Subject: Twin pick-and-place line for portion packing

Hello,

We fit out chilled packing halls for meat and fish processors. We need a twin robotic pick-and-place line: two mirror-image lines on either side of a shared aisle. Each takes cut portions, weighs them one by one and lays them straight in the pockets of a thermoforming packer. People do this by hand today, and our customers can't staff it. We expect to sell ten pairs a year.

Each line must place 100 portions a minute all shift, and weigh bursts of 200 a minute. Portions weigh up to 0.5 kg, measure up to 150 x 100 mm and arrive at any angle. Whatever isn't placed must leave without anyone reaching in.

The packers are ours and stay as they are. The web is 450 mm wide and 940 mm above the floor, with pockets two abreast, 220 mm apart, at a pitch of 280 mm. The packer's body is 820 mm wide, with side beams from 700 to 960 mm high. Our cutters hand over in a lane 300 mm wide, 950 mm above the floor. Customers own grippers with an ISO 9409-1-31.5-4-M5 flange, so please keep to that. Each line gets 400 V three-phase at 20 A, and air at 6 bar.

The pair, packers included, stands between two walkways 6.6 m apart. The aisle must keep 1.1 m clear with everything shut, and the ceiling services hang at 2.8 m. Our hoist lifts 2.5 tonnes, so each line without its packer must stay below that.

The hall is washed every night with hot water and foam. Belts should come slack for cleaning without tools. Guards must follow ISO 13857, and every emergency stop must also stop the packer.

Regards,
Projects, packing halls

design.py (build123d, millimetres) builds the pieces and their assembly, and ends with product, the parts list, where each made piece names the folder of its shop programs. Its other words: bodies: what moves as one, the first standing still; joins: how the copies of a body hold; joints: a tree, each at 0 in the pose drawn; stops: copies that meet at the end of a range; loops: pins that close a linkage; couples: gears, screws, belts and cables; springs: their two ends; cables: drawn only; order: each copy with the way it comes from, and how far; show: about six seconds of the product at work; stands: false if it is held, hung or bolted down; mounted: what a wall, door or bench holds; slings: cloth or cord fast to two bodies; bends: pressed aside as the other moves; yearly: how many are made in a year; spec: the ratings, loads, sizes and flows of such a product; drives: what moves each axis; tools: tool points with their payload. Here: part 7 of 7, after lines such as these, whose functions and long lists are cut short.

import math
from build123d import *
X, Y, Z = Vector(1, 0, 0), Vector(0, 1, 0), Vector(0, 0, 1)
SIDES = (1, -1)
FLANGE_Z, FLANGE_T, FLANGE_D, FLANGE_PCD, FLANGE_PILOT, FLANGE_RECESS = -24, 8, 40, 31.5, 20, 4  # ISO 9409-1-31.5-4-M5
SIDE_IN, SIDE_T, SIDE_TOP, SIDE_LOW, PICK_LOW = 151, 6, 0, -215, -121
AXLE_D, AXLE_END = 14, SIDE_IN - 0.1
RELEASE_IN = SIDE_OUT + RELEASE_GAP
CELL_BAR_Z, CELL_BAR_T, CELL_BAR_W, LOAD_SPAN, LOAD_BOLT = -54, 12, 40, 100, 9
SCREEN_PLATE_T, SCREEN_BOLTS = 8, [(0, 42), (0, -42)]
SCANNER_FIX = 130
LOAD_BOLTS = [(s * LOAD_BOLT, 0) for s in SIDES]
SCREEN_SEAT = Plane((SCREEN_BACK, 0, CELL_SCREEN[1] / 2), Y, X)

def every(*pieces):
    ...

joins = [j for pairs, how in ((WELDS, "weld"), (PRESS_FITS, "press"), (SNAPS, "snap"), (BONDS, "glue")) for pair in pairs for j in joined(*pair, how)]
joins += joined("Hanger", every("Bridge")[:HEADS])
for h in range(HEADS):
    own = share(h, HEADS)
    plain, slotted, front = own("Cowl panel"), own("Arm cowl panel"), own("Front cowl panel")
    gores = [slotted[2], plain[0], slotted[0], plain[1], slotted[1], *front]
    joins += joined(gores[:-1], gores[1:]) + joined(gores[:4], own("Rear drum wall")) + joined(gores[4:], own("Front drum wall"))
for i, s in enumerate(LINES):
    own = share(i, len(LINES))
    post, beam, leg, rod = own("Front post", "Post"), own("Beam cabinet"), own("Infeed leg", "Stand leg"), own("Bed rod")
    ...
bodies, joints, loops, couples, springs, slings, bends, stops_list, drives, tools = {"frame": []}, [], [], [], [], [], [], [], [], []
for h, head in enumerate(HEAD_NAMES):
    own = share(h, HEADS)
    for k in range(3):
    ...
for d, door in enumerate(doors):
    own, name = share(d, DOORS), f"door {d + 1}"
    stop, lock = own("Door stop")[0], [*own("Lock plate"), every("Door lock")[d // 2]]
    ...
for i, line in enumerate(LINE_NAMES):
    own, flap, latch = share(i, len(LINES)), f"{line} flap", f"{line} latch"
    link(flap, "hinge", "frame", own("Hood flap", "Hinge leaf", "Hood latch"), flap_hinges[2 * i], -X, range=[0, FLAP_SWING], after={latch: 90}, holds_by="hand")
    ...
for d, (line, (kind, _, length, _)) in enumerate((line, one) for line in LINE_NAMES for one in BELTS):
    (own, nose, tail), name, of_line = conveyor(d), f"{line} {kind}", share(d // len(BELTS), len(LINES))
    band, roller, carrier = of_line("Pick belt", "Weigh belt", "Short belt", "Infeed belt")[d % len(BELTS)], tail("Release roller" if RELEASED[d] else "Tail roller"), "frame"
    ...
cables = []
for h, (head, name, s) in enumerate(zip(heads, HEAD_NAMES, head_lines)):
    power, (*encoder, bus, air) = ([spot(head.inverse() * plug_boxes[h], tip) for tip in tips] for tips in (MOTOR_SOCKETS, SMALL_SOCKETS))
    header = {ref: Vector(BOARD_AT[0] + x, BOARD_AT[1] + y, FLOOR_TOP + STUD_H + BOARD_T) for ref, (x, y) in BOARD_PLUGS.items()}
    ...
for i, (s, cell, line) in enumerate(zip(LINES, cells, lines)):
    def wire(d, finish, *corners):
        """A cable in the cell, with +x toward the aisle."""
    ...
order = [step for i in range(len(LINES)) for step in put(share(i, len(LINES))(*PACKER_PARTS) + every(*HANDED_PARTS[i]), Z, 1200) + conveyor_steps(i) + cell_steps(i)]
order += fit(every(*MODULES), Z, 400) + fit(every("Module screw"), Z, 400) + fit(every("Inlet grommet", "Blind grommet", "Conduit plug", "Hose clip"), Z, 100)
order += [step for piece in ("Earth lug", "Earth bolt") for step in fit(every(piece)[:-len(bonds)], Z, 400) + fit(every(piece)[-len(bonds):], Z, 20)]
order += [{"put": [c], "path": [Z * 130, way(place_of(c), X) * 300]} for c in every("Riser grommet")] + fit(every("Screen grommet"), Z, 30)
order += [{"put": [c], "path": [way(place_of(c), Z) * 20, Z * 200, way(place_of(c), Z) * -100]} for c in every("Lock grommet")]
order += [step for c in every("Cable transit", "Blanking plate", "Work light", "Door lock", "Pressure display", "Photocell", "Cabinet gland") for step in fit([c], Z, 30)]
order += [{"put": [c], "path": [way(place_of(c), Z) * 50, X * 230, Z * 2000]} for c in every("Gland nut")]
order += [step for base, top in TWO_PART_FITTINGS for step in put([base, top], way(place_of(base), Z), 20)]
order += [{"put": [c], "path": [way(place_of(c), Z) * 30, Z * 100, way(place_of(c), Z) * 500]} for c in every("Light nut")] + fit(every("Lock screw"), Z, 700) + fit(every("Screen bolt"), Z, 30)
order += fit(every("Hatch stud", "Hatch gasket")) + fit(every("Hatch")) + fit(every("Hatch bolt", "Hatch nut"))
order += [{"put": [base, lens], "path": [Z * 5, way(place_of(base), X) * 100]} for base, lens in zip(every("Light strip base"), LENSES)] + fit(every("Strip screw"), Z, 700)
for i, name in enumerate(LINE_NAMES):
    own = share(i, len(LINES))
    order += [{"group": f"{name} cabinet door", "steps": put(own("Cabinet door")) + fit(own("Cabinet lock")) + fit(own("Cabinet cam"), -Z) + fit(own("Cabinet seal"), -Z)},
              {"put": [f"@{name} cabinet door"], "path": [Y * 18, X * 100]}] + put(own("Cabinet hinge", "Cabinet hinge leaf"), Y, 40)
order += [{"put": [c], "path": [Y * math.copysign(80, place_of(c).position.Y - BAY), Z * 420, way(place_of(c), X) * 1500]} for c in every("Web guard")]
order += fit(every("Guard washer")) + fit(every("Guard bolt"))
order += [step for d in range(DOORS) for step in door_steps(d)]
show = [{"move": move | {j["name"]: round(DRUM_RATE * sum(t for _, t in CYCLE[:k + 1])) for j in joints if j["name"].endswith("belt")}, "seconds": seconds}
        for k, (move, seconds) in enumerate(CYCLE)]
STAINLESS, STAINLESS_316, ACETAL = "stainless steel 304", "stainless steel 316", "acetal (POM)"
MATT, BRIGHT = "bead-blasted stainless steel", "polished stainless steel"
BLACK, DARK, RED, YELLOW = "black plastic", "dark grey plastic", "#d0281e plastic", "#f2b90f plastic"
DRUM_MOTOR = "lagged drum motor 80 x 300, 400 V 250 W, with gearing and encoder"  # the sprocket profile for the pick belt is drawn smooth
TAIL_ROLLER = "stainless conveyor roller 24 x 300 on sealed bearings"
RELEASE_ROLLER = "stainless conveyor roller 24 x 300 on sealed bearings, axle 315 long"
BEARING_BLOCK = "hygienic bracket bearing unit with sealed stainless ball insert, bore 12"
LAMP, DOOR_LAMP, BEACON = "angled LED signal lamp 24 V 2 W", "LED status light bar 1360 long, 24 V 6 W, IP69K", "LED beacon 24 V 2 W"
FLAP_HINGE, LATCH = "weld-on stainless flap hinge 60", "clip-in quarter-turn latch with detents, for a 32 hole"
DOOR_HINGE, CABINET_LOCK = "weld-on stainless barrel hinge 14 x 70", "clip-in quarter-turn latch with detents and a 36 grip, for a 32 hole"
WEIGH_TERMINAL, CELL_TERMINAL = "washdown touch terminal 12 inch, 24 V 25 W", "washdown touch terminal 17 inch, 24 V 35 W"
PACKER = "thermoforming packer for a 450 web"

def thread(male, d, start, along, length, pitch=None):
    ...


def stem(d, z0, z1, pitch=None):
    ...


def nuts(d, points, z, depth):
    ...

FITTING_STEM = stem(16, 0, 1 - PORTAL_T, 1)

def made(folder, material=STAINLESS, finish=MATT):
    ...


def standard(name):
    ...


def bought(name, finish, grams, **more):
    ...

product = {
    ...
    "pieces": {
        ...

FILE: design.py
        "Bearing block": bought(BEARING_BLOCK, "white plastic", 70, material="PBT-GF30"),
        "Block insert": bought(BEARING_BLOCK, BRIGHT, 25, material="stainless steel 420"),
        "Block bolt": standard("ISO4017 M6x16"),
        "Return bar": made("return_bar", finish=BRIGHT),
        "Drum shaft": bought(DRUM_MOTOR, BRIGHT, 4200, material=STAINLESS, threads=nuts(12, [(0, 0)], AXLE_END, -24) + nuts(12, [(0, 0)], -AXLE_END, 24)),
        "Drum shell": bought(DRUM_MOTOR, BRIGHT, 2800, material=STAINLESS),
        "Drum bolt": standard("ISO4762 M12x20"),
        "Jack lug": made("jack_lug"),
        "Jack screw": standard("ISO4017 M6x60"),
        "Tail axle": bought(TAIL_ROLLER, BRIGHT, 380, material=STAINLESS, threads=nuts(8, [(0, 0)], AXLE_END, -18) + nuts(8, [(0, 0)], -AXLE_END, 18)),
        "Tail roller": bought(TAIL_ROLLER, BRIGHT, 340, material=STAINLESS),
        "Tail bolt": standard("ISO4017 M8x20"),
        "Release axle": bought(RELEASE_ROLLER, BRIGHT, 400, material=STAINLESS, threads=nuts(8, [(0, 0)], RELEASE_IN, -18) + nuts(8, [(0, 0)], -RELEASE_IN, 18)),
        "Release roller": bought(RELEASE_ROLLER, BRIGHT, 340, material=STAINLESS),
        "Release arm": made("release_arm", finish=BRIGHT),
        "Release shaft": made("release_shaft", finish=BRIGHT),
        "Release crank": made("release_crank", finish=BRIGHT),
        "Release bolt": standard("ISO4017 M8x20"),
        "Release pin": bought("stainless shoulder bolt 10 x 7, M8", BRIGHT, 17, material=STAINLESS, threads=[stem(8, 0, -SIDE_T)]),
        "Pick belt": bought("modular plastic chain belt 300 wide, pitch 12.7, 1256 rows", "#26346e plastic", 21000, material=ACETAL, flexible=True),
        "Weigh belt": bought("laced polyurethane belt 300 x 2, 3824 long", "#e6e6e0 plastic", 2700, material="TPU"),
        "Short belt": bought("laced polyurethane belt 300 x 2, ribbed, 1063 long", "#2450c8 plastic", 700, material="TPU"),
        "Infeed belt": bought("laced polyurethane belt 300 x 2, ribbed, 1342 long", "#2450c8 plastic", 900, material="TPU"),
        "Infeed leg": made("infeed_leg"),
        "Stand leg": made("stand_leg"),
        "Stand tie": made("stand_tie"),
        "Leg cap": made("leg_cap"),
        "Box plate": made("box_plate"),
        "Weigher plate": made("box_plate"),
        "Stand foot": bought("hygienic levelling foot M12, base 90 with anchor hole", BRIGHT, 380, material=STAINLESS, threads=[stem(12, 100, 24)]),
        "Stand foot nut": standard("ISO4035 M12"),
        "Infeed rail": made("infeed_rail"),
        "Rail cap": made("leg_cap"),
        "Side guide": made("side_guide", finish=BRIGHT),
        "Guide bolt": standard("ISO4017 M6x10"),
        "Sensor arch": made("sensor_arch"),
        "Photocell": bought("trigger photocell 24 V", BLACK, 30, threads=[stem(8, 0, -8)]),
        "Infeed skirt": made("infeed_skirt"),
        "Drip chute": made("drip_chute"),
        "Cable tray": bought("stainless basket cable tray 60 x 60", BRIGHT, 3200, material=STAINLESS),
        "Weigher stand": made("weigher_stand"),
        "Weigher beam": made("weigher_beam"),
        "Weigher beam end": made("weigher_beam_end"),
        "Weigher tie": made("weigher_tie"),
        "Switch beam": made("switch_beam"),
        "Switch beam end": made("switch_beam_end"),
        "Load cell bar": made("load_cell_bar"),
        "Load cell shim": made("load_cell_shim", finish=BRIGHT),
        "Deck pad": made("deck_pad"),
        "Weigh deck": made("weigh_deck"),
        "Load cell": bought("sealed digital single-point load cell 20 kg, 24 V, RS-485, with overload stops", BRIGHT, 900, material=STAINLESS, threads=nuts(6, [(x, -LOAD_SPAN) for x, _ in LOAD_BOLTS], 0, 12)),
        "Deck screw": standard("ISO4762 M6x20"),
        "Load cell screw": standard("ISO4762 M6x25"),
        "Beacon post": made("beacon_post", finish=BRIGHT),
        "Beacon base": bought(BEACON, BLACK, 110, threads=[FITTING_STEM]),
        "Beacon dome": bought(BEACON, "#ffd83a plastic", 30),
        "Screen post": made("screen_post"),
        "Screen plate": made("screen_plate"),
        "Screen bolt": standard("ISO4017 M8x20"),
        "Screen grommet": bought("snap-in grommet for a 22 hole", "blue rubber", 3, material="rubber EPDM"),
        "Weigher grommet": bought("snap-in grommet for an 8 hole", "blue rubber", 1, material="rubber EPDM"),
        "Weigher screen": bought(WEIGH_TERMINAL, MATT, 4500, material=STAINLESS, threads=nuts(8, SCREEN_BOLTS, 0, 15)),
        "Weigher glass": bought(WEIGH_TERMINAL, "#39424e plastic", 300),
        "Cell screen": bought(CELL_TERMINAL, MATT, 7000, material=STAINLESS, threads=[thread(False, 8, SCREEN_SEAT.from_local_coords(q), -X, 15) for q in SCREEN_BOLTS]),
        "Cell glass": bought(CELL_TERMINAL, "#39424e plastic", 900),
        "Cabinet bracket": made("cabinet_bracket"),
        "Cabinet shell": made("cabinet_shell"),
        "Cabinet end": made("cabinet_end"),
        "Cabinet door": made("cabinet_door"),
        "Cabinet frame": made("cabinet_frame"),
        "Inverter plate": made("inverter_plate"),
        "Cabinet seal": bought("self-adhesive silicone sponge strip 20 x 40, joined to a frame", "blue rubber", 380, material="foam"),
        "Cabinet lock": bought(CABINET_LOCK, BLACK, 10, material="PA6"),
        "Cabinet cam": bought(CABINET_LOCK, BRIGHT, 70, material=STAINLESS),
        "Cabinet hinge": bought(DOOR_HINGE, BRIGHT, 80, material=STAINLESS),
        "Cabinet hinge leaf": bought(DOOR_HINGE, BRIGHT, 60, material=STAINLESS),
        "Cabinet gland": bought("multiple cable gland M32 x 1.5", BRIGHT, 110, material=STAINLESS, threads=[stem(32, 0, -10, 1.5)]),
        "Gland nut": bought("gland lock nut M32 x 1.5", BRIGHT, 30, material=STAINLESS, threads=[thread(False, 32, (0, 0, 0), Z, 6, 1.5)]),
        "Belt inverter": bought("six-channel belt inverter 400 V 1.5 kW", DARK, 2600),
        "Infeed module": bought("fieldbus input and output module 24 V, with RS-485 for a load cell", DARK, 350),
        "Tunnel guard": made("tunnel_guard"),
        "Tunnel bolt": standard("ISO4017 M6x8"),
        "Hood side": made("hood_side"),
        "Hood front": made("hood_front"),
        "Hood flap": made("hood_flap"),
        "Hood back": made("hood_back"),
        "Hood cap": made("hood_cap"),
        "Hood bolt": standard("ISO4017 M6x8"),
        "Hood grommet": bought("snap-in grommet for a 16 hole", "blue rubber", 2, material="rubber EPDM"),
        "Hood hinge": bought(FLAP_HINGE, BRIGHT, 45, material=STAINLESS),
        "Hinge leaf": bought(FLAP_HINGE, BRIGHT, 25, material=STAINLESS),
        "Hood latch": bought(LATCH, BLACK, 10, material="PA6"),
        "Latch cam": bought(LATCH, BLACK, 6, material="PA6-GF30"),
        "Scanner": bought("3D line laser scanner with camera, 24 V 12 W", "blue paint", 1900, material="aluminium 6061-T6", threads=nuts(6, [(0, s * SCANNER_FIX) for s in SIDES], 0, -12)),
        "Scanner bolt": standard("ISO4017 M6x12"),
        "Right cable duct": made("right_cable_duct"),
        "Left cable duct": made("left_cable_duct"),
        "Screen bracket": made("screen_bracket"),
        "Packer frame": bought(PACKER, MATT, 2300000, material=STAINLESS),  # with its chains, die lifts, vacuum pump and cabinet
        "Packer foot": bought(PACKER, BRIGHT, 1000, material=STAINLESS),
        "Forming hood": bought(PACKER, BRIGHT, 20000, material=STAINLESS),
        "Forming die": bought(PACKER, "aluminium", 110000, material="aluminium 6061-T6"),
        "Die pipe": bought(PACKER, BRIGHT, 200, material=STAINLESS),
        "Sealing hood": bought(PACKER, MATT, 60000, material=STAINLESS),
        "Film web": bought(PACKER, "#b9c8d8 plastic", 8000),  # 2 kg of film, and the portions in its twelve lidded packs
        "Flat film": bought(PACKER, "clear", 900),
        "Left flat film": bought(PACKER, "clear", 900),
        "Film roll": bought(PACKER, "#d5dad8 plastic", 67000),
        "Full film roll": bought(PACKER, "#d5dad8 plastic", 97000),
        "Film shaft": bought(PACKER, BRIGHT, 6000, material=STAINLESS),
        "Top film roll": bought(PACKER, "#d5dad8 plastic", 28000),
        "Web roller": bought(PACKER, "white plastic", 600),
        "Roller core": bought(PACKER, BLACK, 5000),
        "Dancer roller": bought(PACKER, "#ddd8c4 plastic", 2500),
        "Right unwinder": bought(PACKER, MATT, 45000, material=STAINLESS),
        "Left unwinder": bought(PACKER, MATT, 45000, material=STAINLESS),
        "Unwind brake": bought(PACKER, "aluminium", 3000, material="aluminium A380"),
        "Tracking actuator": bought(PACKER, BRIGHT, 3500, material=STAINLESS),
        "Packer panel": bought(PACKER, "#b8bcc0 plastic", 150),
        "Packer stop plate": bought(PACKER, YELLOW, 50),
        "Packer stop": bought(PACKER, RED, 20),
        "Packer start": bought(PACKER, "#3fd04a plastic", 20),
        "Packer button": bought(PACKER, DARK, 20),
    },
    "bodies": bodies,
    "joins": joins,
    "joints": joints,
    "stops": stops_list,
    "loops": loops,
    "couples": couples,
    "springs": springs,
    "slings": slings,
    "bends": bends,
    "drives": drives,
    "tools": tools,
    "cables": cables,
    "order": order,
    "show": show,
    "stands": False,
    "mounted": every("Cell foot", "Stand foot", "Packer foot"),  # cells and conveyors are anchored to the floor; the packers only stand on it
    "spec": {"grams": 9_200_000,
             "volts": 400, "mates": [["Tool spindle-1", f"PCD {FLANGE_PCD}"]]},
}
